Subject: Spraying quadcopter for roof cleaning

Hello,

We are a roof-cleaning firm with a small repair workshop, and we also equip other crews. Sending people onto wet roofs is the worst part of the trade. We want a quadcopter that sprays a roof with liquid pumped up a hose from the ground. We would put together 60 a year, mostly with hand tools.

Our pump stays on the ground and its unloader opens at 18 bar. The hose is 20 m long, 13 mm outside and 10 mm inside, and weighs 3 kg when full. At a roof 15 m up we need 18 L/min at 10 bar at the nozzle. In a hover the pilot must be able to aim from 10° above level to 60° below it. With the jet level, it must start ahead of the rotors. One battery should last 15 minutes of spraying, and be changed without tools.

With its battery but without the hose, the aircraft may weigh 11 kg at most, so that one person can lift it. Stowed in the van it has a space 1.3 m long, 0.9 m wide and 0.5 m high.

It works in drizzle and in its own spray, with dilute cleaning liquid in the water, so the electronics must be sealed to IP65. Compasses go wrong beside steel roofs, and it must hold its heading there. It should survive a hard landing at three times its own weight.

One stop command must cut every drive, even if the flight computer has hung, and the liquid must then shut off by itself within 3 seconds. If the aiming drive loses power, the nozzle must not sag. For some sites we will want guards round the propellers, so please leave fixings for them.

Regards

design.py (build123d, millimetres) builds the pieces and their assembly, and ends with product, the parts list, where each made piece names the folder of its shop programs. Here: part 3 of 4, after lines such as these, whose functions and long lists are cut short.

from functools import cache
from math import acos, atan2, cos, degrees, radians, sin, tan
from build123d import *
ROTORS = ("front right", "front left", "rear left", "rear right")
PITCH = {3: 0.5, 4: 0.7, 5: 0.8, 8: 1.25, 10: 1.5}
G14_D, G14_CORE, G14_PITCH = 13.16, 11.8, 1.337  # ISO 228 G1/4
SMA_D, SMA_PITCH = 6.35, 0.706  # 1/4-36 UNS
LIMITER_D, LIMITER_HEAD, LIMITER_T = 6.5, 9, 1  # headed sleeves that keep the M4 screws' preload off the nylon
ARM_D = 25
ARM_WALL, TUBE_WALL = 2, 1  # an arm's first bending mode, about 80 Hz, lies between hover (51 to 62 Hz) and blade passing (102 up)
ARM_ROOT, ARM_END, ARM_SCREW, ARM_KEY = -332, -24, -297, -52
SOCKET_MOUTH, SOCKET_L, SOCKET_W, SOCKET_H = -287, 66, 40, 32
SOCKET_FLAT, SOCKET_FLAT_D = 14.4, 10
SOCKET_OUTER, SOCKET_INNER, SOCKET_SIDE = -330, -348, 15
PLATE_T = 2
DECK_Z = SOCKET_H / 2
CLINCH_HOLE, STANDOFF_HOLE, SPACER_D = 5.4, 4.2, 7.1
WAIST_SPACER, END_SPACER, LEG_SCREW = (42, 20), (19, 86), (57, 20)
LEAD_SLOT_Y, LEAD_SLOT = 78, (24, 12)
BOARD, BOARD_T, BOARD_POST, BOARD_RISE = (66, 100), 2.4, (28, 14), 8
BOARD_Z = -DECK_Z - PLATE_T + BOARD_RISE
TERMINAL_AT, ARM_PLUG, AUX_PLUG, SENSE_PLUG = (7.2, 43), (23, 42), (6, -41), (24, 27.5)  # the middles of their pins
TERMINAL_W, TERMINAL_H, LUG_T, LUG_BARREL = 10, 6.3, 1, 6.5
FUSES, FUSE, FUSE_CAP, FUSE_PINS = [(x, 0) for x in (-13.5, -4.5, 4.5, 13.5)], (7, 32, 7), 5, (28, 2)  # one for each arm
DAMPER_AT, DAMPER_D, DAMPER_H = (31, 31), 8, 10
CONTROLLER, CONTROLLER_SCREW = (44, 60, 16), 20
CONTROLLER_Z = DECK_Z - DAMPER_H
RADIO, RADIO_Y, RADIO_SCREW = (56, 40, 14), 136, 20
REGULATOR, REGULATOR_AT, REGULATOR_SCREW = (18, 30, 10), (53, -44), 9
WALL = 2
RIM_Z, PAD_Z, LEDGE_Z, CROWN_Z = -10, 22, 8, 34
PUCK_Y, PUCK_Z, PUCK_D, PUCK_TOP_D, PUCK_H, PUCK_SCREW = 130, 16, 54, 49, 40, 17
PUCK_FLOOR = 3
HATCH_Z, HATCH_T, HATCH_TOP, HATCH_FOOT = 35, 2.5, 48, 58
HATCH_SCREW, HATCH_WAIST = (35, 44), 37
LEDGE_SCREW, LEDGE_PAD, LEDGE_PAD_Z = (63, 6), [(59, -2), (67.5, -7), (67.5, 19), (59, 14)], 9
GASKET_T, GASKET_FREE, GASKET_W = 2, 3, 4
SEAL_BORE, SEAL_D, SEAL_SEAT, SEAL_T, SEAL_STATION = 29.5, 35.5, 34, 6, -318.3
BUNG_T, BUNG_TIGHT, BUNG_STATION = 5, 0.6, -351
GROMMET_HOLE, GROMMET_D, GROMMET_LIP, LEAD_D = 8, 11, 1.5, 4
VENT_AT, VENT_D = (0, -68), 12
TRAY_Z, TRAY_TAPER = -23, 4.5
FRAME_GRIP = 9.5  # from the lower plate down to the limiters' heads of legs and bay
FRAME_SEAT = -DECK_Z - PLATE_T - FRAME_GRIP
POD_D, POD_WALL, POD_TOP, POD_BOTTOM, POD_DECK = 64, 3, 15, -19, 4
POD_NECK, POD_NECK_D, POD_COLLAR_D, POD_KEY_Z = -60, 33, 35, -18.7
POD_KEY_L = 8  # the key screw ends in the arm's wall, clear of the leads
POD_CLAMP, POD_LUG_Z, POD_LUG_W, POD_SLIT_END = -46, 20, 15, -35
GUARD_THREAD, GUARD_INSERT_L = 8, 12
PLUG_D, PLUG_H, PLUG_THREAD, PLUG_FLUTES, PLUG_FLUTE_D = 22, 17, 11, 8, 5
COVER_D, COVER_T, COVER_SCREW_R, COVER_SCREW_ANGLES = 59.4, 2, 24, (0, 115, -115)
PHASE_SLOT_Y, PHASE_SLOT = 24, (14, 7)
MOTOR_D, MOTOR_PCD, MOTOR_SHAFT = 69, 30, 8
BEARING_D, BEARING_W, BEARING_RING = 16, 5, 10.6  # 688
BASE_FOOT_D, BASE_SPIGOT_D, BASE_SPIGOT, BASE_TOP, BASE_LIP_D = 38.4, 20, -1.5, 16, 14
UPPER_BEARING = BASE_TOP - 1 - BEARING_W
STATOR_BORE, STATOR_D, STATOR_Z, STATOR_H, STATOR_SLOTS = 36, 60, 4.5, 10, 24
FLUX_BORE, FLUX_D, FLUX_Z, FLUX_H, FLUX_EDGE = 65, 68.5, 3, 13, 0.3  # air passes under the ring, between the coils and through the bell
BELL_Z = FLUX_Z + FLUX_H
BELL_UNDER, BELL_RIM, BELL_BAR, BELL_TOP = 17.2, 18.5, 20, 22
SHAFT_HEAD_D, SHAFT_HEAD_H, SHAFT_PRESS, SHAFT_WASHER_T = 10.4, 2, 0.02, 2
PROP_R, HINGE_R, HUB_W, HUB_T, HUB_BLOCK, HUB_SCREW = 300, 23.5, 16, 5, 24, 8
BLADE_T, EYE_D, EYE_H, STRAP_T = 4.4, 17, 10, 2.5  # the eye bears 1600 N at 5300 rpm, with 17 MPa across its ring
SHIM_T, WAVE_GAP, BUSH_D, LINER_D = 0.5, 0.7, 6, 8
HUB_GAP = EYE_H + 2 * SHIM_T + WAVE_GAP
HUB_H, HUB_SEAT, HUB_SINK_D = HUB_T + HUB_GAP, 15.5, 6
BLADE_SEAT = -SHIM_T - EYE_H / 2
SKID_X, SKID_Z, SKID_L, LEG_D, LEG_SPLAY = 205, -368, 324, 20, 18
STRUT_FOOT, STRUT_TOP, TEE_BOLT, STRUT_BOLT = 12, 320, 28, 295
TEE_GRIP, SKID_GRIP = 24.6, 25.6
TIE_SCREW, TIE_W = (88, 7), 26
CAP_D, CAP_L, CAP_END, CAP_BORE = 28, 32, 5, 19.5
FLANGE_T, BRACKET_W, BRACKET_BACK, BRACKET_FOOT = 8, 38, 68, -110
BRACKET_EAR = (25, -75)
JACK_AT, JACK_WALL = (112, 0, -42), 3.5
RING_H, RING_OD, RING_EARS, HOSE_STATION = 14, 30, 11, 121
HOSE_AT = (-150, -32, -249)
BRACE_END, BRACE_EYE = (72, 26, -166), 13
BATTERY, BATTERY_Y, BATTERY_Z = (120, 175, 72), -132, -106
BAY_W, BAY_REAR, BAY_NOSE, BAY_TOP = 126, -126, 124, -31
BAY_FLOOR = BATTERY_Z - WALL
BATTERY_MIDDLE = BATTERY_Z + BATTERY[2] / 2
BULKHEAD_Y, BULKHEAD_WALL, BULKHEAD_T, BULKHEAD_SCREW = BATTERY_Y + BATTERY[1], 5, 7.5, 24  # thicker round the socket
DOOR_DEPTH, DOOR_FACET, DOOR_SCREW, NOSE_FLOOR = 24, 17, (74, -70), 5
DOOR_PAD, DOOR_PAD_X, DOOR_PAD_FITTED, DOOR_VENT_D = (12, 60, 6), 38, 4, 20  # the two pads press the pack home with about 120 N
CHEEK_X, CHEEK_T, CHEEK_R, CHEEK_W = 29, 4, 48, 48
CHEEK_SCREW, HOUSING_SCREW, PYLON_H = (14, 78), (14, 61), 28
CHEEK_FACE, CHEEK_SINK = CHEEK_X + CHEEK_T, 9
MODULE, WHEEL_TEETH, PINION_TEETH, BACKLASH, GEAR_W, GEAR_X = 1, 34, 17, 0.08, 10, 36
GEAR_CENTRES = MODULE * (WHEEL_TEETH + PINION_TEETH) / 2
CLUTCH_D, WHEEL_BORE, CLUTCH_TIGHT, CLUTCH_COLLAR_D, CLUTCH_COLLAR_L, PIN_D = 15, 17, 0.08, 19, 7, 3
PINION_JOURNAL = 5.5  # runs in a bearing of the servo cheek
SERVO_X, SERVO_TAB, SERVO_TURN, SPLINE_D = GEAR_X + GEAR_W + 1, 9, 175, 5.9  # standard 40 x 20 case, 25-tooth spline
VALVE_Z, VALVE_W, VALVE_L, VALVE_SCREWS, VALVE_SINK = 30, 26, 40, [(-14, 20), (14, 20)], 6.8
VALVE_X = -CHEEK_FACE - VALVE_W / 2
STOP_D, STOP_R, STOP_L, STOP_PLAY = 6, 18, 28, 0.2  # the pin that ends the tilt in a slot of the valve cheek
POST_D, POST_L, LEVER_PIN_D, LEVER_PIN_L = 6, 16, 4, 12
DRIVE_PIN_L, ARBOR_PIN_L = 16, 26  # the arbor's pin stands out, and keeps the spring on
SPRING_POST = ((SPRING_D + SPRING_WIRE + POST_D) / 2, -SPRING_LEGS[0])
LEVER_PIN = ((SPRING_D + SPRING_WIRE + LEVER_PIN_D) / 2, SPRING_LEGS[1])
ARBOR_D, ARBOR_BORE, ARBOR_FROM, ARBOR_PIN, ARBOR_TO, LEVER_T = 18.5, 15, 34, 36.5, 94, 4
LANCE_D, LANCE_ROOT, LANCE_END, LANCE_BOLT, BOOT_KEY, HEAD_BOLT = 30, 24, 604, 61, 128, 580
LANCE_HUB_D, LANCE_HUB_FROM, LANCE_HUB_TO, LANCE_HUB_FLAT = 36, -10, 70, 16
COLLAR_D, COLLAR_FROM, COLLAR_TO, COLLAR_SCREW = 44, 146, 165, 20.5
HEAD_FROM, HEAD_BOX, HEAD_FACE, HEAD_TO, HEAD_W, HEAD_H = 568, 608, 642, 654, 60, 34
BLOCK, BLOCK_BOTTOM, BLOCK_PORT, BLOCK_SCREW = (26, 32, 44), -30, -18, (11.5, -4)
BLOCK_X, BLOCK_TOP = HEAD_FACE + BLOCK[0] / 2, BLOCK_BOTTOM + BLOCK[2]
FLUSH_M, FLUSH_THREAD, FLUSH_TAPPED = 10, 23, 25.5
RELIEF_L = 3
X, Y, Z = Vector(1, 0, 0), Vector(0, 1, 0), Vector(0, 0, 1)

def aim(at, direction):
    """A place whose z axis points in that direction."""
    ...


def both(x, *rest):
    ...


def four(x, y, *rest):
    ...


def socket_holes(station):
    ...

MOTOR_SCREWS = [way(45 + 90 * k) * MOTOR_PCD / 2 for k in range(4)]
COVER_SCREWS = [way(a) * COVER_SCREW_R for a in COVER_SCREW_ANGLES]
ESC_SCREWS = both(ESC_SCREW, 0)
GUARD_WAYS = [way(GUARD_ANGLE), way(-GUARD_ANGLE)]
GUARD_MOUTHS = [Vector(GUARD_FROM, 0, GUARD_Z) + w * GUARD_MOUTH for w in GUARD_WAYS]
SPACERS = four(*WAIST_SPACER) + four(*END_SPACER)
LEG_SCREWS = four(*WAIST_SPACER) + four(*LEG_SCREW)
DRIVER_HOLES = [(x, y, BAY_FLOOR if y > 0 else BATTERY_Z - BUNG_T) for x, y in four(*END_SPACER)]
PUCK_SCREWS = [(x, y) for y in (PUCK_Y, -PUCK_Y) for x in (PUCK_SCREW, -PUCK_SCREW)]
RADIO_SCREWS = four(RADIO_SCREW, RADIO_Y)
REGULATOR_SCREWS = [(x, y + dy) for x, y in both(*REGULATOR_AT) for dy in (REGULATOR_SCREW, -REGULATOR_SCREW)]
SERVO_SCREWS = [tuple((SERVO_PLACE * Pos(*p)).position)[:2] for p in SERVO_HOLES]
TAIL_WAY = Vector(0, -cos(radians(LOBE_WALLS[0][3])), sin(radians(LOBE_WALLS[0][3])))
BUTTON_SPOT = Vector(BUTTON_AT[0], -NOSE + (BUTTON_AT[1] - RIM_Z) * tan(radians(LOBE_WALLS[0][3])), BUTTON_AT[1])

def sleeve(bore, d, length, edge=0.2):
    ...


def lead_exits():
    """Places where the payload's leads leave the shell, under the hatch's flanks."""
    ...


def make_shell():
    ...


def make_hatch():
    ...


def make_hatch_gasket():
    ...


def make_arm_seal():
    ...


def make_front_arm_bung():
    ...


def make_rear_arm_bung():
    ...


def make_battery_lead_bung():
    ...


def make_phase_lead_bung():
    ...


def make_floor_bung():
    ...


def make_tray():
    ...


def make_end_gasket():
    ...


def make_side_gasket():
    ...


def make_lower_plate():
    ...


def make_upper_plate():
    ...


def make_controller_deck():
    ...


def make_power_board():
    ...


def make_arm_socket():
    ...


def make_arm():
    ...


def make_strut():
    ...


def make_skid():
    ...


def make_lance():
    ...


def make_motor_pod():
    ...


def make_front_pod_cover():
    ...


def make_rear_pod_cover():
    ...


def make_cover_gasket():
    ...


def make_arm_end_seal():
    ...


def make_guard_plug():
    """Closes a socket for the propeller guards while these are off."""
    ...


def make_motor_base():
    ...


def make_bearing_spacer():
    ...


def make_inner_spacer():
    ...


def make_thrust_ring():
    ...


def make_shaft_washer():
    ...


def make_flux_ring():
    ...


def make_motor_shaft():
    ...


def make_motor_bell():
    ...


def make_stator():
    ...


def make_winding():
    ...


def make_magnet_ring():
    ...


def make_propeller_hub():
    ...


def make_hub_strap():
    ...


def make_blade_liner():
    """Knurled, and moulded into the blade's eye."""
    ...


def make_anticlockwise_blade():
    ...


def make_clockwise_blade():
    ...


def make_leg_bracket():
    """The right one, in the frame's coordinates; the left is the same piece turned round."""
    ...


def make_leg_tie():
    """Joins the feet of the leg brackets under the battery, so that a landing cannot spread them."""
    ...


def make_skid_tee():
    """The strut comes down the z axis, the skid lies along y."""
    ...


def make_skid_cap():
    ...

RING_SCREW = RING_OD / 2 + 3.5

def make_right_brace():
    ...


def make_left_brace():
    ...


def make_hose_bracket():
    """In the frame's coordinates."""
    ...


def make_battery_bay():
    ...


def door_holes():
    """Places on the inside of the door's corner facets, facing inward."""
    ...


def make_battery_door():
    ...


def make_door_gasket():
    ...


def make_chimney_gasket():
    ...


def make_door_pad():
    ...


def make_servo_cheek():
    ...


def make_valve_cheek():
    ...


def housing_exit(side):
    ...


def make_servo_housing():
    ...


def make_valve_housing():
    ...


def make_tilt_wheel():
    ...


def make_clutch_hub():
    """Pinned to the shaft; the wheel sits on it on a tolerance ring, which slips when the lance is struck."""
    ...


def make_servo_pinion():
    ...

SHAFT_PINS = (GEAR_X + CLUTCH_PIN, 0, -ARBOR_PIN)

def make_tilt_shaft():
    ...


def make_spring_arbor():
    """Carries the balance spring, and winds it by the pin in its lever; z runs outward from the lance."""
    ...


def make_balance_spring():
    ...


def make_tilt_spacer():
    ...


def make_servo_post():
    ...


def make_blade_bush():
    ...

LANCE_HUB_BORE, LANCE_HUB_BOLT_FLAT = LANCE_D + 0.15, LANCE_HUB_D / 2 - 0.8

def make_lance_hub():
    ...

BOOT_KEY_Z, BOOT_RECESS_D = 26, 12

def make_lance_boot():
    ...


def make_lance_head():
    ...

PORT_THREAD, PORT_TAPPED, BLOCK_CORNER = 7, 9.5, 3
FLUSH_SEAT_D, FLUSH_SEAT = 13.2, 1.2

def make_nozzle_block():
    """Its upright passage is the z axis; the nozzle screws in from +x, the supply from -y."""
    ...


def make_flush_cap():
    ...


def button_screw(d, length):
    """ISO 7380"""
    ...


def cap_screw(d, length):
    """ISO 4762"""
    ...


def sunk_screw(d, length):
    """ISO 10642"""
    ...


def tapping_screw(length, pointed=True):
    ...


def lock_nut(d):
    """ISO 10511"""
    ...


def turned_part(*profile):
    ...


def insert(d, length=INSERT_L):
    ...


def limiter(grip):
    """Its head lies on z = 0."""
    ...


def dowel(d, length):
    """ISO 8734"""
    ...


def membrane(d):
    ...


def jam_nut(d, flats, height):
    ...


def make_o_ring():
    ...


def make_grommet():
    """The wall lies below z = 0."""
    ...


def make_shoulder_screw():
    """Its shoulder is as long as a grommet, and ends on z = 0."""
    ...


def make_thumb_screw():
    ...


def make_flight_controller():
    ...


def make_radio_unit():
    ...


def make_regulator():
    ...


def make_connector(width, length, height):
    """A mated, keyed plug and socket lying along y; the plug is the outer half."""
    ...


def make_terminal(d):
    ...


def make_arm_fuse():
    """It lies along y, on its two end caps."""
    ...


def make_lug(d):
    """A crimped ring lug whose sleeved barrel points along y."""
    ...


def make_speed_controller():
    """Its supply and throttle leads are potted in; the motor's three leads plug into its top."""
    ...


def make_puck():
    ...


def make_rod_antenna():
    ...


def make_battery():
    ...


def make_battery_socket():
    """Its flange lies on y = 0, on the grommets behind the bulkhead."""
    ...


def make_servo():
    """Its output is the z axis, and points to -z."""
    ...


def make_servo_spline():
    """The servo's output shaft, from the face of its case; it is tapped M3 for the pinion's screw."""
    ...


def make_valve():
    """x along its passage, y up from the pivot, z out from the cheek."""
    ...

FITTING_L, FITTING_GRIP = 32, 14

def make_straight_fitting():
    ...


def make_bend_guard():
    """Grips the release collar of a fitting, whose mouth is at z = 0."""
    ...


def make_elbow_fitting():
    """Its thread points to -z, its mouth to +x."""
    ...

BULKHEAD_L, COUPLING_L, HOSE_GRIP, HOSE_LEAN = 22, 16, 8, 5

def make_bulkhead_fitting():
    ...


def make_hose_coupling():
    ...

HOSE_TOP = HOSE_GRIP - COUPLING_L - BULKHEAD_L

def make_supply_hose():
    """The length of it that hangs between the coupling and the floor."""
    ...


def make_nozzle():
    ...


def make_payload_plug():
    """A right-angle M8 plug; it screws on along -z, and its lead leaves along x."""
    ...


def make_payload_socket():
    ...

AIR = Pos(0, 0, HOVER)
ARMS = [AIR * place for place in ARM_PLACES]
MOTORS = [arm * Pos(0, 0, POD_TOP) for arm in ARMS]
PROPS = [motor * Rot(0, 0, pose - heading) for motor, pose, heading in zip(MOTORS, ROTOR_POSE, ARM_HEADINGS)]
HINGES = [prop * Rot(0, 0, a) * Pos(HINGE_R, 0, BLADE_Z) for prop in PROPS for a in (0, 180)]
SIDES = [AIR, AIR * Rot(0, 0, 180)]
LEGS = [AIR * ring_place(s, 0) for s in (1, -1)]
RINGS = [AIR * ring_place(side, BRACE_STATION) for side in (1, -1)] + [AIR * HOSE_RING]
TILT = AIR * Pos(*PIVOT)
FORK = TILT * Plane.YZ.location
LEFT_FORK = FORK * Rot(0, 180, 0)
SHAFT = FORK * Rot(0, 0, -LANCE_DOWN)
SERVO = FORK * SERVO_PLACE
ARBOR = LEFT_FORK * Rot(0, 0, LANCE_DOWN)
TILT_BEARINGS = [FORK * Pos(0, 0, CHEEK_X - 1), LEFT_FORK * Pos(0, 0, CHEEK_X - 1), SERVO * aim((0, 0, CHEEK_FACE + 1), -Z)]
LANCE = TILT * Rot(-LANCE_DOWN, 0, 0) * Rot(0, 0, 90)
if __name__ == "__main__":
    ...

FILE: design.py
    NOZZLE_BLOCK = LANCE * Pos(BLOCK_X, 0, 0)
    ELBOW = NOZZLE_BLOCK * Plane((0, -BLOCK[1] / 2, BLOCK_PORT), x_dir=-X, z_dir=-Y).location
    JACKS = [side * Plane(JACK_AT, x_dir=-Z, z_dir=X).location for side in SIDES]
    BATTERY_SOCKET = AIR * Pos(0, BULKHEAD_Y + BULKHEAD_T + GROMMET_LIP, BATTERY_MIDDLE)
    HOSE = AIR * Pos(*HOSE_AT)
    BUTTON = AIR * aim(BUTTON_SPOT, TAIL_WAY)
    TOP, UNDER, BOARD_TOP = DECK_Z + PLATE_T, -DECK_Z - PLATE_T, BOARD_Z + BOARD_T
    PLUS, MINUS = [AIR * Pos(*p, BOARD_TOP) for p in both(*TERMINAL_AT)]
    ALONG_Z = Plane((0, 0, 0), x_dir=Z, z_dir=X).location
    BUNG = Plane.YZ.offset(BUNG_STATION).location
    EXITS = [AIR * place for place in lead_exits()] + [TILT * housing_exit(side) for side in (1, -1)]
    COLLAR_X = (COLLAR_FROM + COLLAR_TO) / 2 + 2

    def each(piece, frames, *places):
        """Copies at these places in each of the frames."""
        return [frame * place * piece for frame in frames for place in places or [Location()]]

    def heads(spots, z, direction):
        return [aim((p[0], p[1], z), direction) for p in map(tuple, spots)]

    bearing_inner, bearing_outer = sleeve(MOTOR_SHAFT, BEARING_RING, BEARING_W, 0), sleeve(BEARING_RING + 0.1, BEARING_D, BEARING_W, 0)
    flanged_outer = turned_part((BEARING_RING / 2 + 0.05, 0), (9, 0), (9, 1), (BEARING_D / 2, 1), (BEARING_D / 2, BEARING_W), (BEARING_RING / 2 + 0.05, BEARING_W))
    damper = turned_part((1.5, 0), (DAMPER_D / 2, 0), (DAMPER_D / 2, 2), (3.3, 5), (DAMPER_D / 2, 8), (DAMPER_D / 2, DAMPER_H), (1.5, DAMPER_H), (1.5, 5.3), (0, 5.3), (0, 4.7), (1.5, 4.7))
    radio_unit, regulator = make_radio_unit(), make_regulator()

    assembly = Compound(children=[
        AIR * Pos(0, 0, UNDER) * make_lower_plate(),  # Lower plate-1
        AIR * Pos(0, 0, DECK_Z) * make_upper_plate(),  # Upper plate-1
        *each(sleeve(4, SPACER_D, DECK_Z - UNDER, 0), [AIR], *heads(SPACERS, UNDER, Z)),  # Frame spacer
        *each(button_screw(4, 8), [AIR], *heads(SPACERS + socket_holes(SOCKET_INNER), TOP, Z)),  # Upper plate screw
        *each(make_arm_socket(), ARMS, Pos(SOCKET_MOUTH, 0, 0)),  # Arm socket
        *each(button_screw(4, 8), [AIR], *heads(socket_holes(SOCKET_OUTER) + socket_holes(SOCKET_INNER), UNDER, -Z)),  # Socket screw
        *each(turned_part((2, -0.9), (2.7, -0.9), (2.7, 0), (3.95, 0), (3.95, 2), (2, 2)), [AIR], *heads(four(*LEG_SCREW), -DECK_Z, Z)),  # Clinch nut
        *each(sleeve(3, STANDOFF_HOLE, BOARD_RISE, 0), [AIR], *heads(four(*BOARD_POST), UNDER, Z)),  # Board standoff
        AIR * Pos(0, 0, BOARD_Z) * make_power_board(),  # Power board-1
        *each(button_screw(3, 6), [AIR], *heads(four(*BOARD_POST), BOARD_TOP, Z)),  # Board screw
        PLUS * make_terminal(5),  # Battery connector-1
        MINUS * make_terminal(4),  # Return connector-1
        PLUS * Pos(0, 0, TERMINAL_H) * make_lug(5),  # Battery lug-1
        MINUS * Pos(0, 0, TERMINAL_H) * make_lug(4),  # Return lug-1
        PLUS * Pos(0, 0, TERMINAL_H + LUG_T) * button_screw(5, 6),  # Battery lug screw-1
        MINUS * Pos(0, 0, TERMINAL_H + LUG_T) * button_screw(4, 6),  # Return lug screw-1
        *each(make_arm_fuse(), [AIR], *[Pos(*p, BOARD_TOP) for p in FUSES]),  # Arm fuse
        *each(make_connector(15.6, 25, 8.2), SIDES, *[Pos(x, y - 2, BOARD_TOP) for x, y in both(*ARM_PLUG)]),  # Arm connector
        *each(make_connector(7.4, 14, 6), SIDES[1:], *[Pos(x, -y, BOARD_TOP) for x, y in both(*AUX_PLUG)]),  # Regulator connector
        AIR * Pos(*SENSE_PLUG, BOARD_TOP) * Rot(0, 0, -90) * Pos(0, -2, 0) * make_connector(10, 14, 6),  # Sense connector-1
        AIR * Pos(*REGULATOR_AT, -DECK_Z) * regulator,  # Avionics regulator-1
        AIR * Pos(*both(*REGULATOR_AT)[1], -DECK_Z) * regulator,  # Payload regulator-1
        SIDES[0] * Pos(0, RADIO_Y, -DECK_Z) * radio_unit,  # Satellite receiver-1
        SIDES[1] * Pos(0, RADIO_Y, -DECK_Z) * radio_unit,  # Radio-1
        *each(button_screw(3, 6), [AIR], *heads(RADIO_SCREWS + REGULATOR_SCREWS, UNDER, -Z)),  # Unit screw
        AIR * Pos(0, 0, CONTROLLER_Z - PLATE_T) * make_controller_deck(),  # Controller deck-1
        AIR * Pos(0, 0, CONTROLLER_Z) * make_flight_controller(),  # Flight controller-1
        *each(damper, [AIR], *heads(four(*DAMPER_AT), CONTROLLER_Z, Z)),  # Damper
        *each(button_screw(3, 6), [AIR], *heads(four(*DAMPER_AT) + [(0, CONTROLLER_SCREW), (0, -CONTROLLER_SCREW)], CONTROLLER_Z - PLATE_T, -Z)),  # Deck screw
        *each(button_screw(3, 6), [AIR], *heads(four(*DAMPER_AT), TOP, Z)),  # Damper screw
        AIR * make_tray(),  # Lower tray-1
        *each(insert(3), [AIR], *heads(both(*LEDGE_SCREW), LEDGE_Z - WALL, Z)),  # Tray insert
        *each(make_end_gasket(), SIDES, Pos(0, 0, RIM_Z - GASKET_T)),  # End gasket
        *each(make_side_gasket(), SIDES, Pos(0, 0, RIM_Z - GASKET_T)),  # Side gasket
        AIR * Pos(0, LEAD_SLOT_Y, TRAY_Z) * make_battery_lead_bung(),  # Battery lead bung-1
        AIR * Pos(*VENT_AT, TRAY_Z + WALL) * membrane(VENT_D),  # Vent-1
        *each(make_arm_seal(), ARMS, Plane.YZ.offset(SEAL_STATION).location),  # Arm seal
        *each(make_front_arm_bung(), [ARMS[0] * BUNG, ARMS[1] * BUNG * Pos(0, 0, BUNG_T) * Rot(0, 180, 0)]),  # Front arm bung
        *each(make_rear_arm_bung(), ARMS[2:], BUNG),  # Rear arm bung
        AIR * make_shell(),  # Shell-1
        *each(make_grommet(), EXITS),  # Grommet
        AIR * Pos(0, 0, HATCH_Z - HATCH_T - GASKET_T) * make_hatch_gasket(),  # Hatch gasket-1
        *each(limiter(PAD_Z - TOP), [AIR], *heads(socket_holes(SOCKET_OUTER), PAD_Z, Z)),  # Shell limiter
        *each(button_screw(4, 14), [AIR], *heads(socket_holes(SOCKET_OUTER), PAD_Z + LIMITER_T, Z)),  # Shell screw
        *each(button_screw(3, 8), [AIR], *heads(both(*LEDGE_SCREW), LEDGE_PAD_Z, Z)),  # Ledge screw
        *each(insert(3), [AIR], *heads(four(*HATCH_SCREW), HATCH_Z - HATCH_T, Z)),  # Shell insert
        AIR * make_hatch(),  # Hatch-1

        *each(button_screw(3, 8), [AIR], *heads(four(*HATCH_SCREW), HATCH_Z, Z)),  # Hatch screw
        *each(make_puck(), SIDES, Pos(0, PUCK_Y, PUCK_Z)),  # Antenna puck
        *each(button_screw(3, 8), [AIR], *heads(PUCK_SCREWS, PUCK_Z - PUCK_FLOOR, -Z)),  # Puck screw
        BUTTON * turned_part((0, -13), (3, -13), (3, -9), (4, -9), (4, 0), (5.5, 0), (5.5, 1.5), (3.5, 1.5), (3.5, 2.5), (0, 2.5)),  # Arming button-1
        BUTTON * Pos(0, 0, -WALL - 2) * jam_nut(8, 10, 2),  # Button nut-1
        *each(make_arm(), ARMS),  # Arm
        *each(button_screw(4, 4), ARMS, Pos(ARM_SCREW, 0, SOCKET_FLAT)),  # Arm bolt
        *each(make_motor_pod(), ARMS),  # Motor pod
        *each(make_arm_end_seal(), ARMS, aim((ARM_END + GASKET_T, 0, 0), -X)),  # Arm end seal
        *each(make_phase_lead_bung(), ARMS, Pos(0, PHASE_SLOT_Y, POD_TOP - BUNG_T)),  # Phase lead bung
        *each(make_cover_gasket(), ARMS, Pos(0, 0, POD_BOTTOM + COVER_T + GASKET_T - GASKET_FREE)),  # Cover gasket
        *each(cap_screw(3, 20), ARMS, aim((POD_CLAMP, -POD_LUG_W / 2, POD_LUG_Z), -Y)),  # Pod clamp screw
        *each(lock_nut(3), ARMS, aim((POD_CLAMP, POD_LUG_W / 2, POD_LUG_Z), Y)),  # Pod clamp nut
        *each(tapping_screw(POD_KEY_L, pointed=False), ARMS, aim((ARM_KEY, 0, POD_KEY_Z), -Z)),  # Pod key screw
        *each(insert(GUARD_THREAD, GUARD_INSERT_L), ARMS, *map(aim, GUARD_MOUTHS, GUARD_WAYS)),  # Guard insert
        *each(make_guard_plug(), ARMS, *map(aim, GUARD_MOUTHS, GUARD_WAYS)),  # Guard plug
        *each(make_front_pod_cover(), ARMS[:2], Pos(0, 0, POD_BOTTOM)),  # Front pod cover
        *each(make_rear_pod_cover(), ARMS[2:], Pos(0, 0, POD_BOTTOM)),  # Rear pod cover
        *each(tapping_screw(9.5), ARMS, *heads(COVER_SCREWS, POD_BOTTOM, -Z)),  # Cover screw
        *each(make_speed_controller(), ARMS, Pos(0, 0, POD_BOTTOM + COVER_T)),  # Speed controller
        *each(button_screw(3, 6), ARMS, *heads(ESC_SCREWS, POD_BOTTOM, -Z)),  # Speed controller screw
        *each(make_rod_antenna(), ARMS[2:], Pos(0, 0, POD_BOTTOM)),  # Rod antenna
        *each(jam_nut(SMA_D, 8, 2), ARMS[2:], Pos(0, 0, POD_BOTTOM + COVER_T)),  # Antenna nut
        *each(make_motor_base(), MOTORS),  # Motor base
        *each(limiter(POD_DECK), MOTORS, *heads(MOTOR_SCREWS, -POD_DECK, -Z)),  # Motor limiter
        *each(button_screw(4, 12), MOTORS, *heads(MOTOR_SCREWS, -POD_DECK - LIMITER_T, -Z)),  # Motor screw
        *each(make_stator(), MOTORS, Pos(0, 0, STATOR_Z)),  # Stator
        *each(make_winding(), MOTORS, Pos(0, 0, STATOR_Z)),  # Winding
        *each(bearing_outer, MOTORS, Pos(0, 0, UPPER_BEARING), Pos(0, 0, BASE_SPIGOT)),  # Motor bearing outer ring
        *each(bearing_inner, MOTORS, Pos(0, 0, UPPER_BEARING), Pos(0, 0, BASE_SPIGOT)),  # Motor bearing inner ring
        *each(make_bearing_spacer(), MOTORS, Pos(0, 0, BASE_SPIGOT + BEARING_W)),  # Bearing spacer
        *each(make_inner_spacer(), PROPS, Pos(0, 0, BASE_SPIGOT + BEARING_W)),  # Inner spacer
        *each(make_motor_shaft(), PROPS),  # Motor shaft
        *each(make_thrust_ring(), PROPS, Pos(0, 0, UPPER_BEARING + BEARING_W)),  # Thrust ring
        *each(make_motor_bell(), PROPS),  # Motor bell
        *each(make_flux_ring(), PROPS, Pos(0, 0, FLUX_Z)),  # Flux ring
        *each(make_magnet_ring(), PROPS, Pos(0, 0, BELL_Z - 2 - STATOR_H)),  # Magnet ring
        *each(make_shaft_washer(), PROPS, Pos(0, 0, BASE_SPIGOT - SHAFT_WASHER_T)),  # Shaft washer
        *each(button_screw(4, 10), PROPS, aim((0, 0, BASE_SPIGOT - SHAFT_WASHER_T), -Z)),  # Shaft screw
        *each(make_propeller_hub(), PROPS, Pos(0, 0, BELL_TOP)),  # Propeller hub
        *each(cap_screw(3, 20), PROPS, *heads(both(HUB_SCREW, 0), BELL_TOP + HUB_SEAT, Z)),  # Hub screw
        *each(make_hub_strap(), PROPS, Pos(0, 0, BELL_TOP + HUB_H)),  # Hub strap
        *each(make_blade_bush(), HINGES, Pos(0, 0, BLADE_SEAT)),  # Blade bush
        *each(sleeve(BUSH_D + 0.2, 15, SHIM_T, 0), HINGES, Pos(0, 0, BLADE_SEAT), Pos(0, 0, EYE_H / 2)),  # Friction washer
        *each(sleeve(BUSH_D + 0.4, 12, WAVE_GAP, 0), HINGES, Pos(0, 0, EYE_H / 2 + SHIM_T)),  # Wave spring
        *each(button_screw(4, 20), HINGES, Pos(0, 0, BLADE_SEAT + HUB_GAP + STRAP_T)),  # Blade bolt
        *each(make_anticlockwise_blade(), HINGES[0:2] + HINGES[4:6]),  # Anticlockwise blade
        *each(make_clockwise_blade(), HINGES[2:4] + HINGES[6:8]),  # Clockwise blade
        *each(make_blade_liner(), HINGES, Pos(0, 0, -EYE_H / 2)),  # Blade liner
        *each(make_leg_bracket(), SIDES),  # Leg bracket
        *each(limiter(FRAME_GRIP), SIDES, *heads([p for p in LEG_SCREWS if p[0] > 0], FRAME_SEAT, -Z)),  # Leg limiter
        *each(button_screw(4, 20), [AIR], *heads(four(*WAIST_SPACER), FRAME_SEAT - LIMITER_T, -Z)),  # Inner leg screw
        *each(button_screw(4, 16), [AIR], *heads(four(*LEG_SCREW), FRAME_SEAT - LIMITER_T, -Z)),  # Outer leg screw
        *each(button_screw(4, 10), SIDES, *[aim((BRACKET_BACK + 5, y, z), X) for y, z in both(*BRACKET_EAR)]),  # Bracket screw
        *each(insert(4), SIDES, *heads([(TIE_SCREW[0], s * TIE_SCREW[1]) for s in (1, -1)], BRACKET_FOOT, -Z)),  # Tie insert
        AIR * Pos(0, 0, BRACKET_FOOT - PLATE_T) * make_leg_tie(),  # Leg tie-1
        *each(button_screw(4, 8), [AIR], *heads(four(*TIE_SCREW), BRACKET_FOOT - PLATE_T, -Z)),  # Tie screw
        *each(make_payload_socket(), JACKS),  # Payload socket
        *each(jam_nut(8, 10, 2), JACKS, Pos(0, 0, -JACK_WALL - 2)),  # Socket nut
        *each(make_payload_plug(), JACKS, Pos(0, 0, 10)),  # Payload plug
        *each(make_strut(), LEGS, ALONG_Z),  # Strut
        *each(button_screw(4, 45), LEGS, aim((0, BRACKET_W / 2, STRUT_BOLT), Y)),  # Strut bolt
        *each(lock_nut(4), LEGS, aim((0, -BRACKET_W / 2, STRUT_BOLT), -Y)),  # Strut nut
        *each(make_skid_tee(), LEGS),  # Skid tee
        *each(button_screw(4, 30), LEGS, aim((TEE_GRIP / 2, 0, TEE_BOLT), X)),  # Tee bolt
        *each(lock_nut(4), LEGS, aim((-TEE_GRIP / 2, 0, TEE_BOLT), -X)),  # Tee nut
        *each(make_skid(), LEGS, Plane((0, 0, 0), x_dir=Y, z_dir=X).location),  # Skid
        *each(button_screw(3, 30), LEGS, aim((SKID_GRIP / 2, 0, 0), X)),  # Skid bolt
        *each(lock_nut(3), LEGS, aim((-SKID_GRIP / 2, 0, 0), -X)),  # Skid nut
        *each(make_skid_cap(), LEGS, *[aim(w * (SKID_L / 2 + CAP_END - CAP_L), w) for w in (Y, -Y)]),  # Skid cap
        AIR * make_right_brace(),  # Right brace-1
        AIR * make_left_brace(),  # Left brace-1
        AIR * make_hose_bracket(),  # Hose bracket-1
        *each(cap_screw(3, 16), RINGS, aim((RING_SCREW, RING_EARS / 2, 0), Y)),  # Ring screw
        *each(lock_nut(3), RINGS, aim((RING_SCREW, -RING_EARS / 2, 0), -Y)),  # Ring nut
        *each(button_screw(4, 25), [AIR], *heads(both(*BRACE_END), BRACE_END[2] - BRACE_EYE, -Z)),  # Brace bolt
        *each(lock_nut(4), [AIR], *heads(both(*BRACE_END), BRACE_END[2] + 6, Z)),  # Brace nut
        HOSE * make_bulkhead_fitting(),  # Bulkhead fitting-1
        HOSE * Pos(0, 0, -13) * jam_nut(16, 20, 5),  # Bulkhead nut-1
        HOSE * Pos(0, 0, -BULKHEAD_L) * make_hose_coupling(),  # Hose coupling-1
        HOSE * Pos(0, 0, HOSE_TOP) * make_supply_hose(),  # Supply hose-1
        AIR * make_battery_bay(),  # Battery bay-1
        *each(limiter(FRAME_GRIP), [AIR], *heads(four(*END_SPACER), FRAME_SEAT, -Z)),  # Bay limiter
        *each(button_screw(4, 20), [AIR], *heads(four(*END_SPACER), FRAME_SEAT - LIMITER_T, -Z)),  # Bay screw
        *each(make_floor_bung(), [AIR], *[Pos(*p) for p in DRIVER_HOLES]),  # Floor bung
        AIR * Pos(0, 0, TRAY_Z - GASKET_T) * make_chimney_gasket(),  # Chimney gasket-1
        *each(insert(4), SIDES, *[aim((BRACKET_BACK, y, z), X) for y, z in both(*BRACKET_EAR)]),  # Bracket insert
        *each(insert(4), [FORK, LEFT_FORK], *heads(both(*CHEEK_SCREW), CHEEK_X, Z)),  # Pylon insert
        *each(insert(4), [AIR], *[aim(p, -Y) for p in both(DOOR_SCREW[0], BAY_REAR, DOOR_SCREW[1])]),  # Door insert
        BATTERY_SOCKET * make_battery_socket(),  # Battery socket-1
        *each(make_grommet(), [BATTERY_SOCKET], *[aim(p, Y) for p in both(BULKHEAD_SCREW, -GROMMET_LIP, 0)]),  # Socket grommet
        *each(make_shoulder_screw(), [BATTERY_SOCKET], *[aim(p, -Y) for p in both(BULKHEAD_SCREW, 0, 0)]),  # Battery socket screw
        AIR * Pos(0, BATTERY_Y, BATTERY_Z) * make_battery(),  # Battery-1
        AIR * make_battery_door(),  # Battery door-1
        AIR * Plane((0, BAY_REAR - GASKET_T, (BAY_FLOOR + BAY_TOP) / 2), x_dir=X, z_dir=Y).location * make_door_gasket(),  # Door gasket-1
        *each(make_door_pad(), [AIR], *[Plane(p, x_dir=X, z_dir=Y).location for p in both(DOOR_PAD_X, BATTERY_Y - DOOR_PAD_FITTED, BATTERY_MIDDLE)]),  # Door pad
        *each(membrane(DOOR_VENT_D), [AIR], *door_holes()),  # Door vent
        *each(make_thumb_screw(), [AIR], *[aim(p, -Y) for p in both(DOOR_SCREW[0], BAY_REAR - 6, DOOR_SCREW[1])]),  # Thumb screw
        FORK * Pos(0, 0, CHEEK_X) * make_servo_cheek(),  # Servo cheek-1
        LEFT_FORK * Pos(0, 0, CHEEK_X) * make_valve_cheek(),  # Valve cheek-1
        *each(sunk_screw(4, 10), [FORK, LEFT_FORK], *heads(both(*CHEEK_SCREW), CHEEK_FACE, Z)),  # Cheek screw
        *each(flanged_outer, TILT_BEARINGS),  # Tilt bearing outer ring
        *each(bearing_inner, TILT_BEARINGS),  # Tilt bearing inner ring
        *each(make_tilt_spacer(), [FORK, LEFT_FORK], Pos(0, 0, LANCE_HUB_FLAT)),  # Tilt spacer
        SHAFT * make_tilt_shaft(),  # Tilt shaft-1
        SHAFT * Pos(0, 0, GEAR_X) * make_tilt_wheel(),  # Tilt wheel-1
        SHAFT * Pos(0, 0, GEAR_X) * make_clutch_hub(),  # Clutch hub-1
        SHAFT * Pos(0, 0, GEAR_X) * sleeve(CLUTCH_D - CLUTCH_TIGHT, WHEEL_BORE + CLUTCH_TIGHT, GEAR_W, 0),  # Tolerance ring-1
        *each(dowel(PIN_D, DRIVE_PIN_L), [SHAFT], *[aim((-DRIVE_PIN_L / 2, 0, z), X) for z in SHAFT_PINS[:2]]),  # Drive pin
        SHAFT * aim((-ARBOR_PIN_L / 2, 0, -ARBOR_PIN), X) * dowel(PIN_D, ARBOR_PIN_L),  # Arbor pin-1
        LANCE * aim((STOP_R, CHEEK_FACE, 0), -Y) * dowel(STOP_D, STOP_L),  # Stop pin-1
        ARBOR * make_spring_arbor(),  # Spring arbor-1
        ARBOR * aim((*LEVER_PIN, ARBOR_TO), -Z) * dowel(LEVER_PIN_D, LEVER_PIN_L),  # Lever pin-1
        LEFT_FORK * Pos(*SPRING_POST, CHEEK_X) * dowel(POST_D, POST_L),  # Spring post-1
        LEFT_FORK * make_balance_spring(),  # Balance spring-1
        SHAFT * Pos(GEAR_CENTRES, 0, GEAR_X) * make_servo_pinion(),  # Servo pinion-1
        SERVO * aim((0, 0, GEAR_X - PINION_JOURNAL), -Z) * button_screw(3, 16),  # Pinion screw-1
        SERVO * Pos(0, 0, SERVO_X) * make_servo(),  # Servo-1
        SHAFT * Pos(GEAR_CENTRES, 0, SERVO_X) * make_servo_spline(),  # Servo spline-1
        *each(make_servo_post(), [FORK], *heads(SERVO_SCREWS, CHEEK_FACE, Z)),  # Servo post
        *each(cap_screw(3, 30), [FORK], *heads(SERVO_SCREWS, SERVO_X + SERVO_TAB + 2.5, Z)),  # Servo screw
        LEFT_FORK * Pos(0, 0, CHEEK_FACE) * make_valve(),  # Valve-1
        *each(sunk_screw(3, 10), [LEFT_FORK], *heads(VALVE_SCREWS, CHEEK_X, -Z)),  # Valve screw
        *each(make_straight_fitting(), [TILT], *[aim((VALVE_X, s * VALVE_L / 2, VALVE_Z), Y * s) for s in (1, -1)]),  # Valve fitting
        TILT * aim((VALVE_X, VALVE_L / 2 + FITTING_L, VALVE_Z), Y) * make_bend_guard(),  # Bend guard-1
        TILT * make_servo_housing(),  # Servo housing-1
        TILT * make_valve_housing(),  # Valve housing-1
        *each(button_screw(3, 6), [FORK, LEFT_FORK], *heads(both(*HOUSING_SCREW), CHEEK_FACE + 2.5, Z)),  # Housing screw
        LANCE * make_lance_hub(),  # Lance hub-1
        LANCE * make_lance(),  # Lance-1
        LANCE * aim((LANCE_BOLT, LANCE_HUB_BOLT_FLAT, 0), Y) * button_screw(4, 40),  # Lance bolt-1
        LANCE * aim((LANCE_BOLT, -LANCE_HUB_BOLT_FLAT, 0), -Y) * lock_nut(4),  # Lance nut-1
        LANCE * make_lance_boot(),  # Lance boot-1
        LANCE * Pos(BOOT_KEY, 0, BOOT_KEY_Z) * tapping_screw(16),  # Boot key screw-1
        *each(cap_screw(3, 20), [LANCE], *[Pos(COLLAR_X, s * COLLAR_SCREW, 7) for s in (1, -1)]),  # Collar screw
        *each(lock_nut(3), [LANCE], *[aim((COLLAR_X, s * COLLAR_SCREW, -7), -Z) for s in (1, -1)]),  # Collar nut
        LANCE * make_lance_head(),  # Lance head-1
        LANCE * aim((HEAD_BOLT, 19, 0), Y) * button_screw(4, 45),  # Head bolt-1
        LANCE * aim((HEAD_BOLT, -19, 0), -Y) * lock_nut(4),  # Head nut-1
        *each(insert(3), [LANCE], *[aim((HEAD_FACE, y, z), X) for y, z in both(*BLOCK_SCREW)]),  # Head insert
        NOZZLE_BLOCK * make_nozzle_block(),  # Nozzle block-1
        *each(button_screw(3, 30), [NOZZLE_BLOCK], *[aim((BLOCK[0] / 2, y, z), X) for y, z in both(*BLOCK_SCREW)]),  # Block screw
        NOZZLE_BLOCK * Pos(0, 0, BLOCK_TOP) * make_flush_cap(),  # Flush cap-1
        NOZZLE_BLOCK * Pos(0, 0, BLOCK_TOP - FLUSH_SEAT / 2) * make_o_ring(),  # Cap seal-1
        NOZZLE_BLOCK * aim((BLOCK[0] / 2, 0, BLOCK_PORT), X) * make_nozzle(),  # Nozzle-1
        ELBOW * make_elbow_fitting(),  # Elbow fitting-1
    ])

    # ------------------------------------------------------------ product
    def some(name, first, last=None):
        return [f"{name}-{n}" for n in range(first, (last or first) + 1)]

    def share(k, name, count=1):
        """The copies of a piece that belong to arm, leg or hinge k."""
        return some(name, k * count + 1, (k + 1) * count)

    def point(frame, *p):
        return tuple((frame * Pos(*p)).position)

    def turned(frame, direction):
        return Vector(point(frame, *direction)) - frame.position

    def put(copies, direction=None, travel=60):
        step = {"put": [copies] if isinstance(copies, str) else copies}
        return step if direction is None else {**step, "from": tuple(Vector(direction)), "travel": travel}

    def group(name, steps, direction, travel):
        return [{"group": name, "steps": steps}, put("@" + name, direction, travel)]

    def lead(d, finish, *stretches):
        """A cable through stretches of (body, frame, points)."""
        spots = [(body, Vector(point(frame, *p))) for body, frame, points in stretches for p in points]
        near = [((p - spots[max(k - 1, 0)][1]), (spots[min(k + 1, len(spots) - 1)][1] - p)) for k, (_, p) in enumerate(spots)]
        ways = [sum((v / v.length ** 2 for v in pair if v.length), Vector()).normalized() for pair in near]
        return {"d": d, "finish": finish, "through": [[body, tuple(p), tuple(w)] for (body, p), w in zip(spots, ways)]}

    def made(folder, material, finish, **more):
        return {"folder": folder, "material": material, "finish": finish, **more}

    def unit(name, grams, finish, material, *threads):
        return {"bought": name, "grams": grams, "finish": finish, "material": material, **({"threads": list(threads)} if threads else {})}

    def thread(male, d, start, end, pitch=None):
        return {"male": male, "d": d, "pitch": pitch or PITCH[d], "from": tuple(start), "to": tuple(end)}

    def m3_below(spots, depth=6):
        return [thread(False, 3, (x, y, 0), (x, y, depth)) for x, y in spots]

    def carbon(d, wall, length, grams):
        return unit(f"roll-wrapped carbon tube {d} x {d - 2 * wall}, twill over lengthwise fibres, 130 GPa, supplied {length} long and drilled", grams, CARBON, "carbon fibre")

    def limiters(grip, grams, *pieces):
        return {piece: unit(f"headed, knurled aluminium compression limiter M4, {LIMITER_D} x {grip}", grams, "aluminium", "aluminium") for piece in pieces}

    def standard(name, *pieces, finish="stainless steel"):
        return {piece: {"bought": name, "finish": finish} for piece in pieces}

    NYLON, ALU, STAINLESS, ACETAL = "PA12", "aluminium 6061-T6", "stainless steel 303", "acetal (POM)"
    BLACK, ANODISED, CARBON, BLUE, DARK = "#17181b plastic", "#1b1c1f anodised aluminium", "#24272c plastic", "#8fc3dc plastic", "blackened stainless steel"
    STATOR = "wound stator 6010, 24 slots, insulated 0.2 mm laminations, 160 rpm/V, 12S, 30 A peak, varnished"
    SERVO_NAME = "waterproof servo 12 V 3 A, 40 x 20 case, 5.5 N m, 180 degrees, steel gears 300:1, magnetic sensor"
    TILT_BEARING = "flanged stainless ball bearing SF688-2RS 8x16x5"
    g14_male = thread(True, G14_D, (0, 0, 0), (0, 0, -PORT_THREAD), G14_PITCH)

    pieces = {
        "Shell": made("shell", NYLON, "#ff6a1a paint"),
        "Hatch": made("hatch", NYLON, "#2c3340 plastic"),
        "Lower tray": made("lower_tray", NYLON, BLACK),
        "End gasket": made("end_gasket", "foam", "black foam"),
        "Side gasket": made("side_gasket", "foam", "black foam"),
        "Hatch gasket": made("hatch_gasket", "foam", "black foam"),
        "Arm seal": made("arm_seal", "foam", "black foam"),
        "Front arm bung": made("front_arm_bung", "rubber EPDM", "black rubber"),
        "Rear arm bung": made("rear_arm_bung", "rubber EPDM", "black rubber"),
        "Battery lead bung": made("battery_lead_bung", "rubber EPDM", "black rubber"),
        "Phase lead bung": made("phase_lead_bung", "rubber EPDM", "black rubber"),
        "Floor bung": made("floor_bung", "rubber EPDM", "black rubber"),
        "Cover gasket": made("cover_gasket", "foam", "black foam"),
        "Arm end seal": made("arm_end_seal", "foam", "black foam"),
        "Door gasket": made("door_gasket", "foam", "black foam"),
        "Chimney gasket": made("chimney_gasket", "foam", "black foam"),
        "Door pad": made("door_pad", "foam", "black foam"),
        "Lower plate": made("lower_plate", ALU, ANODISED),
        "Upper plate": made("upper_plate", ALU, ANODISED),
        "Controller deck": made("controller_deck", ALU, ANODISED),
        "Power board": made("power_board", "FR4", "green"),
        "Arm socket": made("arm_socket", ALU, ANODISED),
        "Motor pod": made("motor_pod", NYLON, "#2a2a2e plastic"),
        "Guard plug": made("guard_plug", ACETAL, "#2a2a2e plastic", threads=[thread(True, GUARD_THREAD, (0, 0, -RELIEF_L), (0, 0, -PLUG_THREAD))]),
        "Front pod cover": made("front_pod_cover", ALU, ANODISED),
        "Rear pod cover": made("rear_pod_cover", ALU, ANODISED),
        "Motor base": made("motor_base", ALU, ANODISED),
        "Bearing spacer": made("bearing_spacer", ALU, "aluminium"),
        "Motor shaft": made("motor_shaft", STAINLESS, "stainless steel"),
        "Inner spacer": made("inner_spacer", ALU, "aluminium"),
        "Thrust ring": made("thrust_ring", STAINLESS, "stainless steel"),
        "Shaft washer": made("shaft_washer", STAINLESS, "stainless steel"),
        "Motor bell": made("motor_bell", ALU, "#9aa0a6 anodised aluminium"),
        "Flux ring": made("flux_ring", "free-cutting steel 11SMnPb30", "black paint"),
        "Propeller hub": made("propeller_hub", "aluminium 7075-T6", ANODISED),
        "Hub strap": made("hub_strap", ALU, ANODISED),
        "Blade bush": made("blade_bush", STAINLESS, "stainless steel"),
        "Blade liner": made("blade_liner", "brass C360", "brass"),
        "Anticlockwise blade": made("anticlockwise_blade", "PA6-GF30", "#2b3038 plastic"),
        "Clockwise blade": made("clockwise_blade", "PA6-GF30", "#2b3038 plastic"),
        "Leg bracket": made("leg_bracket", NYLON, BLACK),
        "Leg tie": made("leg_tie", ALU, ANODISED),
        "Skid tee": made("skid_tee", NYLON, BLACK),
        "Skid cap": made("skid_cap", "rubber EPDM", "black rubber"),
        "Right brace": made("right_brace", NYLON, BLACK),
        "Left brace": made("left_brace", NYLON, BLACK),
        "Hose bracket": made("hose_bracket", NYLON, BLACK),
        "Battery bay": made("battery_bay", NYLON, BLACK),
        "Battery door": made("battery_door", NYLON, BLACK),
        "Servo cheek": made("servo_cheek", ALU, ANODISED),
        "Valve cheek": made("valve_cheek", ALU, ANODISED),
        "Servo housing": made("servo_housing", NYLON, BLACK),
        "Valve housing": made("valve_housing", NYLON, BLACK),
        "Tilt shaft": made("tilt_shaft", "stainless steel 420", "stainless steel"),
        "Tilt spacer": made("tilt_spacer", STAINLESS, "stainless steel"),
        "Tilt wheel": made("tilt_wheel", "aluminium 7075-T6", "#55585c anodised aluminium"),
        "Clutch hub": made("clutch_hub", STAINLESS, "stainless steel"),
        "Spring arbor": made("spring_arbor", ALU, ANODISED),
        "Balance spring": made("balance_spring", "stainless spring steel 301", "stainless steel"),
        "Servo post": made("servo_post", ALU, "aluminium"),
        "Lance hub": made("lance_hub", ALU, ANODISED),
        "Lance boot": made("lance_boot", NYLON, BLACK),
        "Lance head": made("lance_head", NYLON, BLACK),
        "Nozzle block": made("nozzle_block", ACETAL, BLACK, threads=[thread(False, FLUSH_M, (0, 0, BLOCK_TOP), (0, 0, BLOCK_TOP - FLUSH_TAPPED))]),
        "Flush cap": made("flush_cap", ACETAL, "#e8562c plastic", threads=[thread(True, FLUSH_M, (0, 0, -RELIEF_L), (0, 0, -FLUSH_THREAD))]),

        "Arm": carbon(ARM_D, ARM_WALL, ARM_END - ARM_ROOT, 69),
        "Strut": carbon(LEG_D, TUBE_WALL, STRUT_TOP - STRUT_FOOT, 28.5),
        "Skid": carbon(LEG_D, TUBE_WALL, SKID_L, 30),
        "Lance": carbon(LANCE_D, TUBE_WALL, LANCE_END - LANCE_ROOT, 82),
        "Stator": unit(STATOR, 80, "dark grey paint", "steel"),
        "Winding": unit(STATOR, 43, "copper", "copper"),
        "Magnet ring": unit("magnet ring NdFeB N42SH, 28 poles, 65 x 60.8 x 10, nickel plated", 31, "nickel", "steel"),
        "Speed controller": unit("sensorless speed controller 12S 40 A, potted, round 38 mm, with 0.5 m leads and three 3.5 mm bullet sockets", 32, BLACK, "aluminium", *m3_below(ESC_SCREWS)),
        "Flight controller": unit("flight controller 5 V 3 W with inertial sensors, barometer, inputs for the supply's volts and amps, 12 V servo rail and valve output", 68, "#3a3d44 plastic", "aluminium", *m3_below([(0, CONTROLLER_SCREW), (0, -CONTROLLER_SCREW)])),
        "Satellite receiver": unit("dual-antenna RTK satellite receiver 5 V 1 W", 42, "#3a3d44 plastic", "aluminium", *m3_below(both(RADIO_SCREW, 0))),
        "Radio": unit("control and telemetry radio 2.4 GHz 5 V 3 W, with a normally closed stop relay", 48, "#3a3d44 plastic", "aluminium", *m3_below(both(RADIO_SCREW, 0))),
        "Avionics regulator": unit("step-down regulator 60 V to 5 V 5 A", 14, BLACK, "aluminium", *m3_below([(0, REGULATOR_SCREW), (0, -REGULATOR_SCREW)])),
        "Payload regulator": unit("step-down regulator 60 V to 12 V 5 A", 14, BLACK, "aluminium", *m3_below([(0, REGULATOR_SCREW), (0, -REGULATOR_SCREW)])),
        # the two poles have screws of different sizes, so that their lugs cannot be swapped
        "Battery connector": unit("solder-in screw terminal M5, tinned brass, 85 A continuous", 4.5, "nickel", "brass", thread(False, 5, (0, 0, TERMINAL_H), (0, 0, 0))),
        "Return connector": unit("solder-in screw terminal M4, tinned brass, 85 A continuous", 4.8, "nickel", "brass", thread(False, 4, (0, 0, TERMINAL_H), (0, 0, 0))),
        "Battery lug": unit("sleeved copper ring lug M5 for 10 AWG", 2.5, "red plastic", "copper"),
        "Return lug": unit("sleeved copper ring lug M4 for 10 AWG", 2.5, "black plastic", "copper"),
        "Arm connector": unit("connector pair XT60PW, 30 A continuous", 7, "#e8c020 plastic", "PA6"),
        "Arm fuse": unit("solder-in fuse 30 A, 60 V DC, breaks 2 kA, glass-fibre body", 4, "white plastic", "FR4"),
        "Sense connector": unit("connector pair JST XH, 3 poles, 3 A", 1, "white plastic", "PA6"),
        "Regulator connector": unit("connector pair JST XH, 2 poles, 3 A", 1, "white plastic", "PA6"),
        "Damper": unit("rubber bobbin mount 8 x 10, M3 female both ends", 2, "#4fb8c8 rubber", "rubber", thread(False, 3, (0, 0, 0), (0, 0, 4.7)), thread(False, 3, (0, 0, DAMPER_H), (0, 0, 5.3))),
        "Grommet": unit("split rubber grommet for a 4 mm lead, 8 mm hole, 2 mm wall", 0.3, "black rubber", "rubber EPDM"),
        "Socket grommet": unit("rubber damping grommet 4 mm, 8 mm hole, 2 mm wall", 0.3, "black rubber", "rubber EPDM"),
        "Battery socket screw": unit("stainless shoulder screw M3, shoulder 4 x 5, flat 10 mm head", 1.9, "stainless steel", STAINLESS, thread(True, 3, (0, 0, 0), (0, 0, -4))),
        **limiters(POD_DECK, 0.3, "Motor limiter", "Shell limiter"),
        **limiters(FRAME_GRIP, 0.6, "Leg limiter", "Bay limiter"),
        "Door vent": unit("membrane vent 20 mm on a self-adhesive polyester ring, IP67", 0.2, "black plastic", "PET"),
        "Vent": unit("membrane vent 12 mm on a self-adhesive polyester ring, IP67, for the barometer", 0.1, "white plastic", "PET"),
        "Antenna puck": unit("helical satellite antenna, SMA, IP67, with a seal round its base", 38, "#15171c plastic", "PC", *m3_below(both(PUCK_SCREW, 0), 7)),
        "Rod antenna": unit("rod antenna 2.4 GHz, SMA bulkhead", 14, BLACK, "PC", thread(True, SMA_D, (0, 0, 0), (0, 0, 7), SMA_PITCH)),
        "Antenna nut": unit("SMA jam nut 1/4-36", 0.5, "brass", "brass", thread(False, SMA_D, (0, 0, 0), (0, 0, 2), SMA_PITCH)),
        "Arming button": unit("sealed latching push button 8 mm, on and stop, 24 V 1 A", 5, DARK, "steel", thread(True, 8, (0, 0, 0), (0, 0, -9), 0.75)),
        "Button nut": unit("panel nut M8 x 0.75", 0.7, "nickel", "brass", thread(False, 8, (0, 0, 0), (0, 0, 2), 0.75)),
        "Payload socket": unit("M8 panel socket, 4 poles, 4 A, IP67", 8, "nickel", "brass", thread(True, 8, (0, 0, 0), (0, 0, -8), 0.75), thread(True, 8, (0, 0, 10), (0, 0, 16), 1)),
        "Socket nut": unit("panel nut M8 x 0.75", 0.7, "nickel", "brass", thread(False, 8, (0, 0, 0), (0, 0, 2), 0.75)),

        "Payload plug": unit("M8 right-angle plug with screw terminals and cable gland, 4 poles, 4 A, IP67", 7, BLACK, "PA6", thread(False, 8, (0, 0, 0), (0, 0, 6), 1)),
        "Battery": unit("lithium polymer battery 12S 44.4 V 12 Ah 120 A in a hard case with a key groove, with protection board, fuse, thermistor, a 5 V 1 A standby output and a power switch worked by a remote contact", 3100, "#30333a plastic", "PC"),
        "Battery socket": unit("polarised blind-mate blade connector 60 V 120 A, anti-spark, with three signal pins", 30, BLACK, "PA6", *[thread(False, 3, p, Vector(p) + Y * 5) for p in both(BULKHEAD_SCREW, 0, 0)]),
        "Thumb screw": unit("knurled thumb screw M4 x 12 with a nylon locking patch", 4, ANODISED, "aluminium", thread(True, 4, (0, 0, 0), (0, 0, -12))),
        "Servo": unit(SERVO_NAME, 78, "#b0262a paint", "aluminium"),
        "Servo spline": unit(SERVO_NAME, 1.8, "steel", "steel", thread(False, 3, (0, 0, -5), (0, 0, 1))),
        "Servo pinion": unit("hardened stainless servo pinion, module 1, 17 teeth, 10 wide, 25-tooth spline, with an 8 mm journal", 18, "stainless steel", "stainless steel 420"),
        "Tilt bearing outer ring": unit(TILT_BEARING, 3, "stainless steel", "stainless steel 420"),
        "Tilt bearing inner ring": unit(TILT_BEARING, 1.3, "stainless steel", "stainless steel 420"),
        "Drive pin": unit(f"hardened stainless dowel pin ISO 8734, {PIN_D} m6 x {DRIVE_PIN_L}", 0.9, "stainless steel", "stainless steel 420"),
        "Arbor pin": unit(f"hardened stainless dowel pin ISO 8734, {PIN_D} m6 x {ARBOR_PIN_L}", 1.4, "stainless steel", "stainless steel 420"),
        "Stop pin": unit(f"hardened stainless dowel pin ISO 8734, {STOP_D} m6 x {STOP_L}", 6.1, "stainless steel", "stainless steel 420"),
        "Spring post": unit(f"hardened stainless dowel pin ISO 8734, {POST_D} m6 x {POST_L}", 3.5, "stainless steel", "stainless steel 420"),
        "Lever pin": unit(f"hardened stainless dowel pin ISO 8734, {LEVER_PIN_D} m6 x {LEVER_PIN_L}", 1.2, "stainless steel", "stainless steel 420"),
        "Tolerance ring": unit("stainless tolerance ring 15 x 17 x 10, a torque limiter that slips at 10 N m", 1.5, "stainless steel", "stainless spring steel 301"),
        "Wave spring": unit("stainless wave spring 6.4 x 12 x 0.2, free height 1.8, 35 N a mm", 0.2, "stainless steel", "stainless spring steel 301"),
        "Friction washer": unit("PTFE washer 6.2 x 15 x 0.5", 0.16, "white plastic", "PTFE"),
        "Valve": unit("motorised ball valve 12 V 6 W, 2-way, G1/4, 25 bar, FKM seals, shuts in 2 s, by its capacitor if the supply fails", 165, "#44474d plastic", "PPS", *m3_below(VALVE_SCREWS, 7.5),
                      *[thread(False, G14_D, (s * VALVE_L / 2, VALVE_Z, VALVE_W / 2), (s * (VALVE_L / 2 - 10), VALVE_Z, VALVE_W / 2), G14_PITCH) for s in (1, -1)]),
        "Valve fitting": unit("nickel-plated push-in fitting G1/4 to 10 mm tube, 25 bar, sealed thread, hexagon socket in its bore", 22, BLUE, "brass", g14_male),
        "Bend guard": unit("rubber bend guard for a 10 mm push-in fitting", 1.5, "black rubber", "rubber EPDM"),
        "Elbow fitting": unit("nickel-plated push-in swivel elbow G1/4 to 10 mm tube, 25 bar, sealed thread", 42, "#c4d8e2 plastic", "brass", g14_male),
        "Bulkhead fitting": unit("nickel-plated push-in bulkhead fitting M16 x 1, G1/4 to 10 mm tube, 25 bar", 42, BLUE, "brass", thread(True, 16, (0, 0, 0), (0, 0, -15), 1), thread(False, G14_D, (0, 0, -BULKHEAD_L), (0, 0, 8 - BULKHEAD_L), G14_PITCH)),
        "Bulkhead nut": unit("bulkhead nut M16 x 1", 5, "stainless steel", "stainless steel 316", thread(False, 16, (0, 0, 0), (0, 0, 5), 1)),
        "Hose coupling": unit("quick coupling G1/4 for 10 mm hose, 35 bar, sealed thread", 32, "stainless steel", "stainless steel 316", thread(True, G14_D, (0, 0, 0), (0, 0, PORT_THREAD), G14_PITCH)),
        "Supply hose": unit("aramid-braided polyurethane hose 13 x 10, 40 bar", 40, "#d8433c rubber", "TPU"),
        "Nozzle": unit("solid-jet nozzle G1/4, 3 mm, 18 L/min at 10 bar, sealed thread", 5, "white plastic", ACETAL, g14_male),
        "Cap seal": {"bought": "ORING 10x1.5", "material": "rubber FKM", "finish": "black rubber"},
        **{ring: unit("stainless ball bearing S688-2RS 8x16x5, with rubber seals", grams, "stainless steel", "stainless steel 420")
           for ring, grams in (("Motor bearing outer ring", 2.7), ("Motor bearing inner ring", 1.3))},
        **standard("ISO7380 M3x6", "Board screw", "Unit screw", "Deck screw", "Damper screw", "Speed controller screw", "Housing screw"),
        **standard("ISO7380 M3x16", "Pinion screw"),
        **standard("ISO7380 M3x8", "Ledge screw", "Hatch screw", "Puck screw"),
        **standard("ISO7380 M3x30", "Block screw"),
        **standard("ISO7380 M3x30", "Skid bolt", finish=DARK),
        **standard("ISO7380 M4x45", "Head bolt", finish=DARK),
        **standard("ISO7380 M4x4", "Arm bolt"),
        **standard("ISO7380 M4x6", "Return lug screw"),
        **standard("ISO7380 M5x6", "Battery lug screw"),
        **standard("ISO7380 M4x8", "Upper plate screw", "Socket screw", "Tie screw"),
        **standard("ISO7380 M4x10", "Shaft screw", "Bracket screw"),
        **standard("ISO7380 M4x12", "Motor screw"),
        **standard("ISO7380 M4x14", "Shell screw"),
        **standard("ISO7380 M4x16", "Outer leg screw"),
        **standard("ISO7380 M4x20", "Inner leg screw", "Bay screw", "Blade bolt"),
        **standard("ISO7380 M4x25", "Brace bolt"),
        **standard("ISO7380 M4x30", "Tee bolt"),
        **standard("ISO7380 M4x40", "Lance bolt"),
        **standard("ISO7380 M4x45", "Strut bolt"),
        **standard("ISO4762 M3x16", "Ring screw"),
        **standard("ISO4762 M3x20", "Hub screw", "Pod clamp screw", "Collar screw"),
        **standard("ISO4762 M3x30", "Servo screw"),
        **standard("ISO10642 M3x10", "Valve screw"),
        **standard("ISO10642 M4x10", "Cheek screw"),
        "Pod key screw": unit(f"stainless pan-head tapping screw for plastics 2.9 x {POD_KEY_L}, flat end", 0.7, "stainless steel", "stainless steel 304", thread(True, 2.9, (0, 0, 0), (0, 0, -POD_KEY_L), -1.3)),
        **standard("TAPPING 2.9x9.5", "Cover screw"),
        **standard("TAPPING 2.9x16", "Boot key screw"),
        **standard("ISO10511 M3", "Pod clamp nut", "Skid nut", "Ring nut", "Collar nut"),
        **standard("ISO10511 M4", "Strut nut", "Tee nut", "Brace nut", "Lance nut", "Head nut"),
        **standard("CLINCH M4", "Clinch nut"),
        **standard("STANDOFF M3x8", "Board standoff"),
        **standard("STANDOFF M4x34", "Frame spacer"),
        **standard("INSERT M3x6", "Tray insert", "Shell insert", "Head insert", finish="brass"),
        **standard("INSERT M8x12", "Guard insert", finish="brass"),
        **standard("INSERT M4x6", "Bracket insert", "Pylon insert", "Door insert", "Tie insert", finish="brass"),
    }

    BLADES = some("Anticlockwise blade", 1, 2) + some("Clockwise blade", 1, 2) + some("Anticlockwise blade", 3, 4) + some("Clockwise blade", 3, 4)
    BUNGS = some("Front arm bung", 1, 2) + some("Rear arm bung", 1, 2)
    BOARD_PLUGS = ["Battery connector-1", "Return connector-1", "Sense connector-1"] + some("Arm fuse", 1, 4) + some("Arm connector", 1, 4) + some("Regulator connector", 1, 2)
    HINGE_NAMES = [f"{rotor} blade {n}" for rotor in ROTORS for n in (1, 2)]
    ROTOR_PIECES = [("Motor shaft", 1), ("Inner spacer", 1), ("Thrust ring", 1), ("Motor bell", 1), ("Flux ring", 1), ("Magnet ring", 1), ("Motor bearing inner ring", 2), ("Shaft washer", 1), ("Shaft screw", 1),
                    ("Propeller hub", 1), ("Hub screw", 2), ("Hub strap", 1), ("Blade bush", 2), ("Friction washer", 4), ("Wave spring", 2), ("Blade bolt", 2)]
    LANCE_PIECES = [("Lance hub", 1), ("Lance", 1), ("Lance bolt", 1), ("Lance nut", 1), ("Lance boot", 1), ("Boot key screw", 1), ("Collar screw", 2), ("Collar nut", 2), ("Lance head", 1),
                    ("Head bolt", 1), ("Head nut", 1), ("Head insert", 2), ("Nozzle block", 1), ("Block screw", 2), ("Flush cap", 1), ("Cap seal", 1), ("Nozzle", 1), ("Elbow fitting", 1),
                    ("Tilt shaft", 1), ("Tilt wheel", 1), ("Clutch hub", 1), ("Tolerance ring", 1), ("Drive pin", 2), ("Arbor pin", 1), ("Tilt spacer", 2), ("Tilt bearing inner ring", 2),
                    ("Stop pin", 1), ("Spring arbor", 1), ("Lever pin", 1)]
    bodies = {
        "frame": ["Lower plate-1"],
        **{f"{rotor} rotor": [c for name, count in ROTOR_PIECES for c in share(k, name, count)] for k, rotor in enumerate(ROTORS)},
        **{name: [BLADES[k], *share(k, "Blade liner")] for k, name in enumerate(HINGE_NAMES)},
        "lance": [c for name, count in LANCE_PIECES for c in share(0, name, count)],
        "servo output": ["Servo spline-1", "Servo pinion-1", "Pinion screw-1", "Tilt bearing inner ring-3"],
    }

    def joined(copies, to, how):
        return [[copy, to if isinstance(to, str) else to[0], how] for copy in copies]

    joins = [
        *joined(some("Clinch nut", 1, 4) + some("Board standoff", 1, 4) + some("Frame spacer", 1, 8), "Lower plate-1", "press"),
        *joined(BOARD_PLUGS, "Power board-1", "solder"),
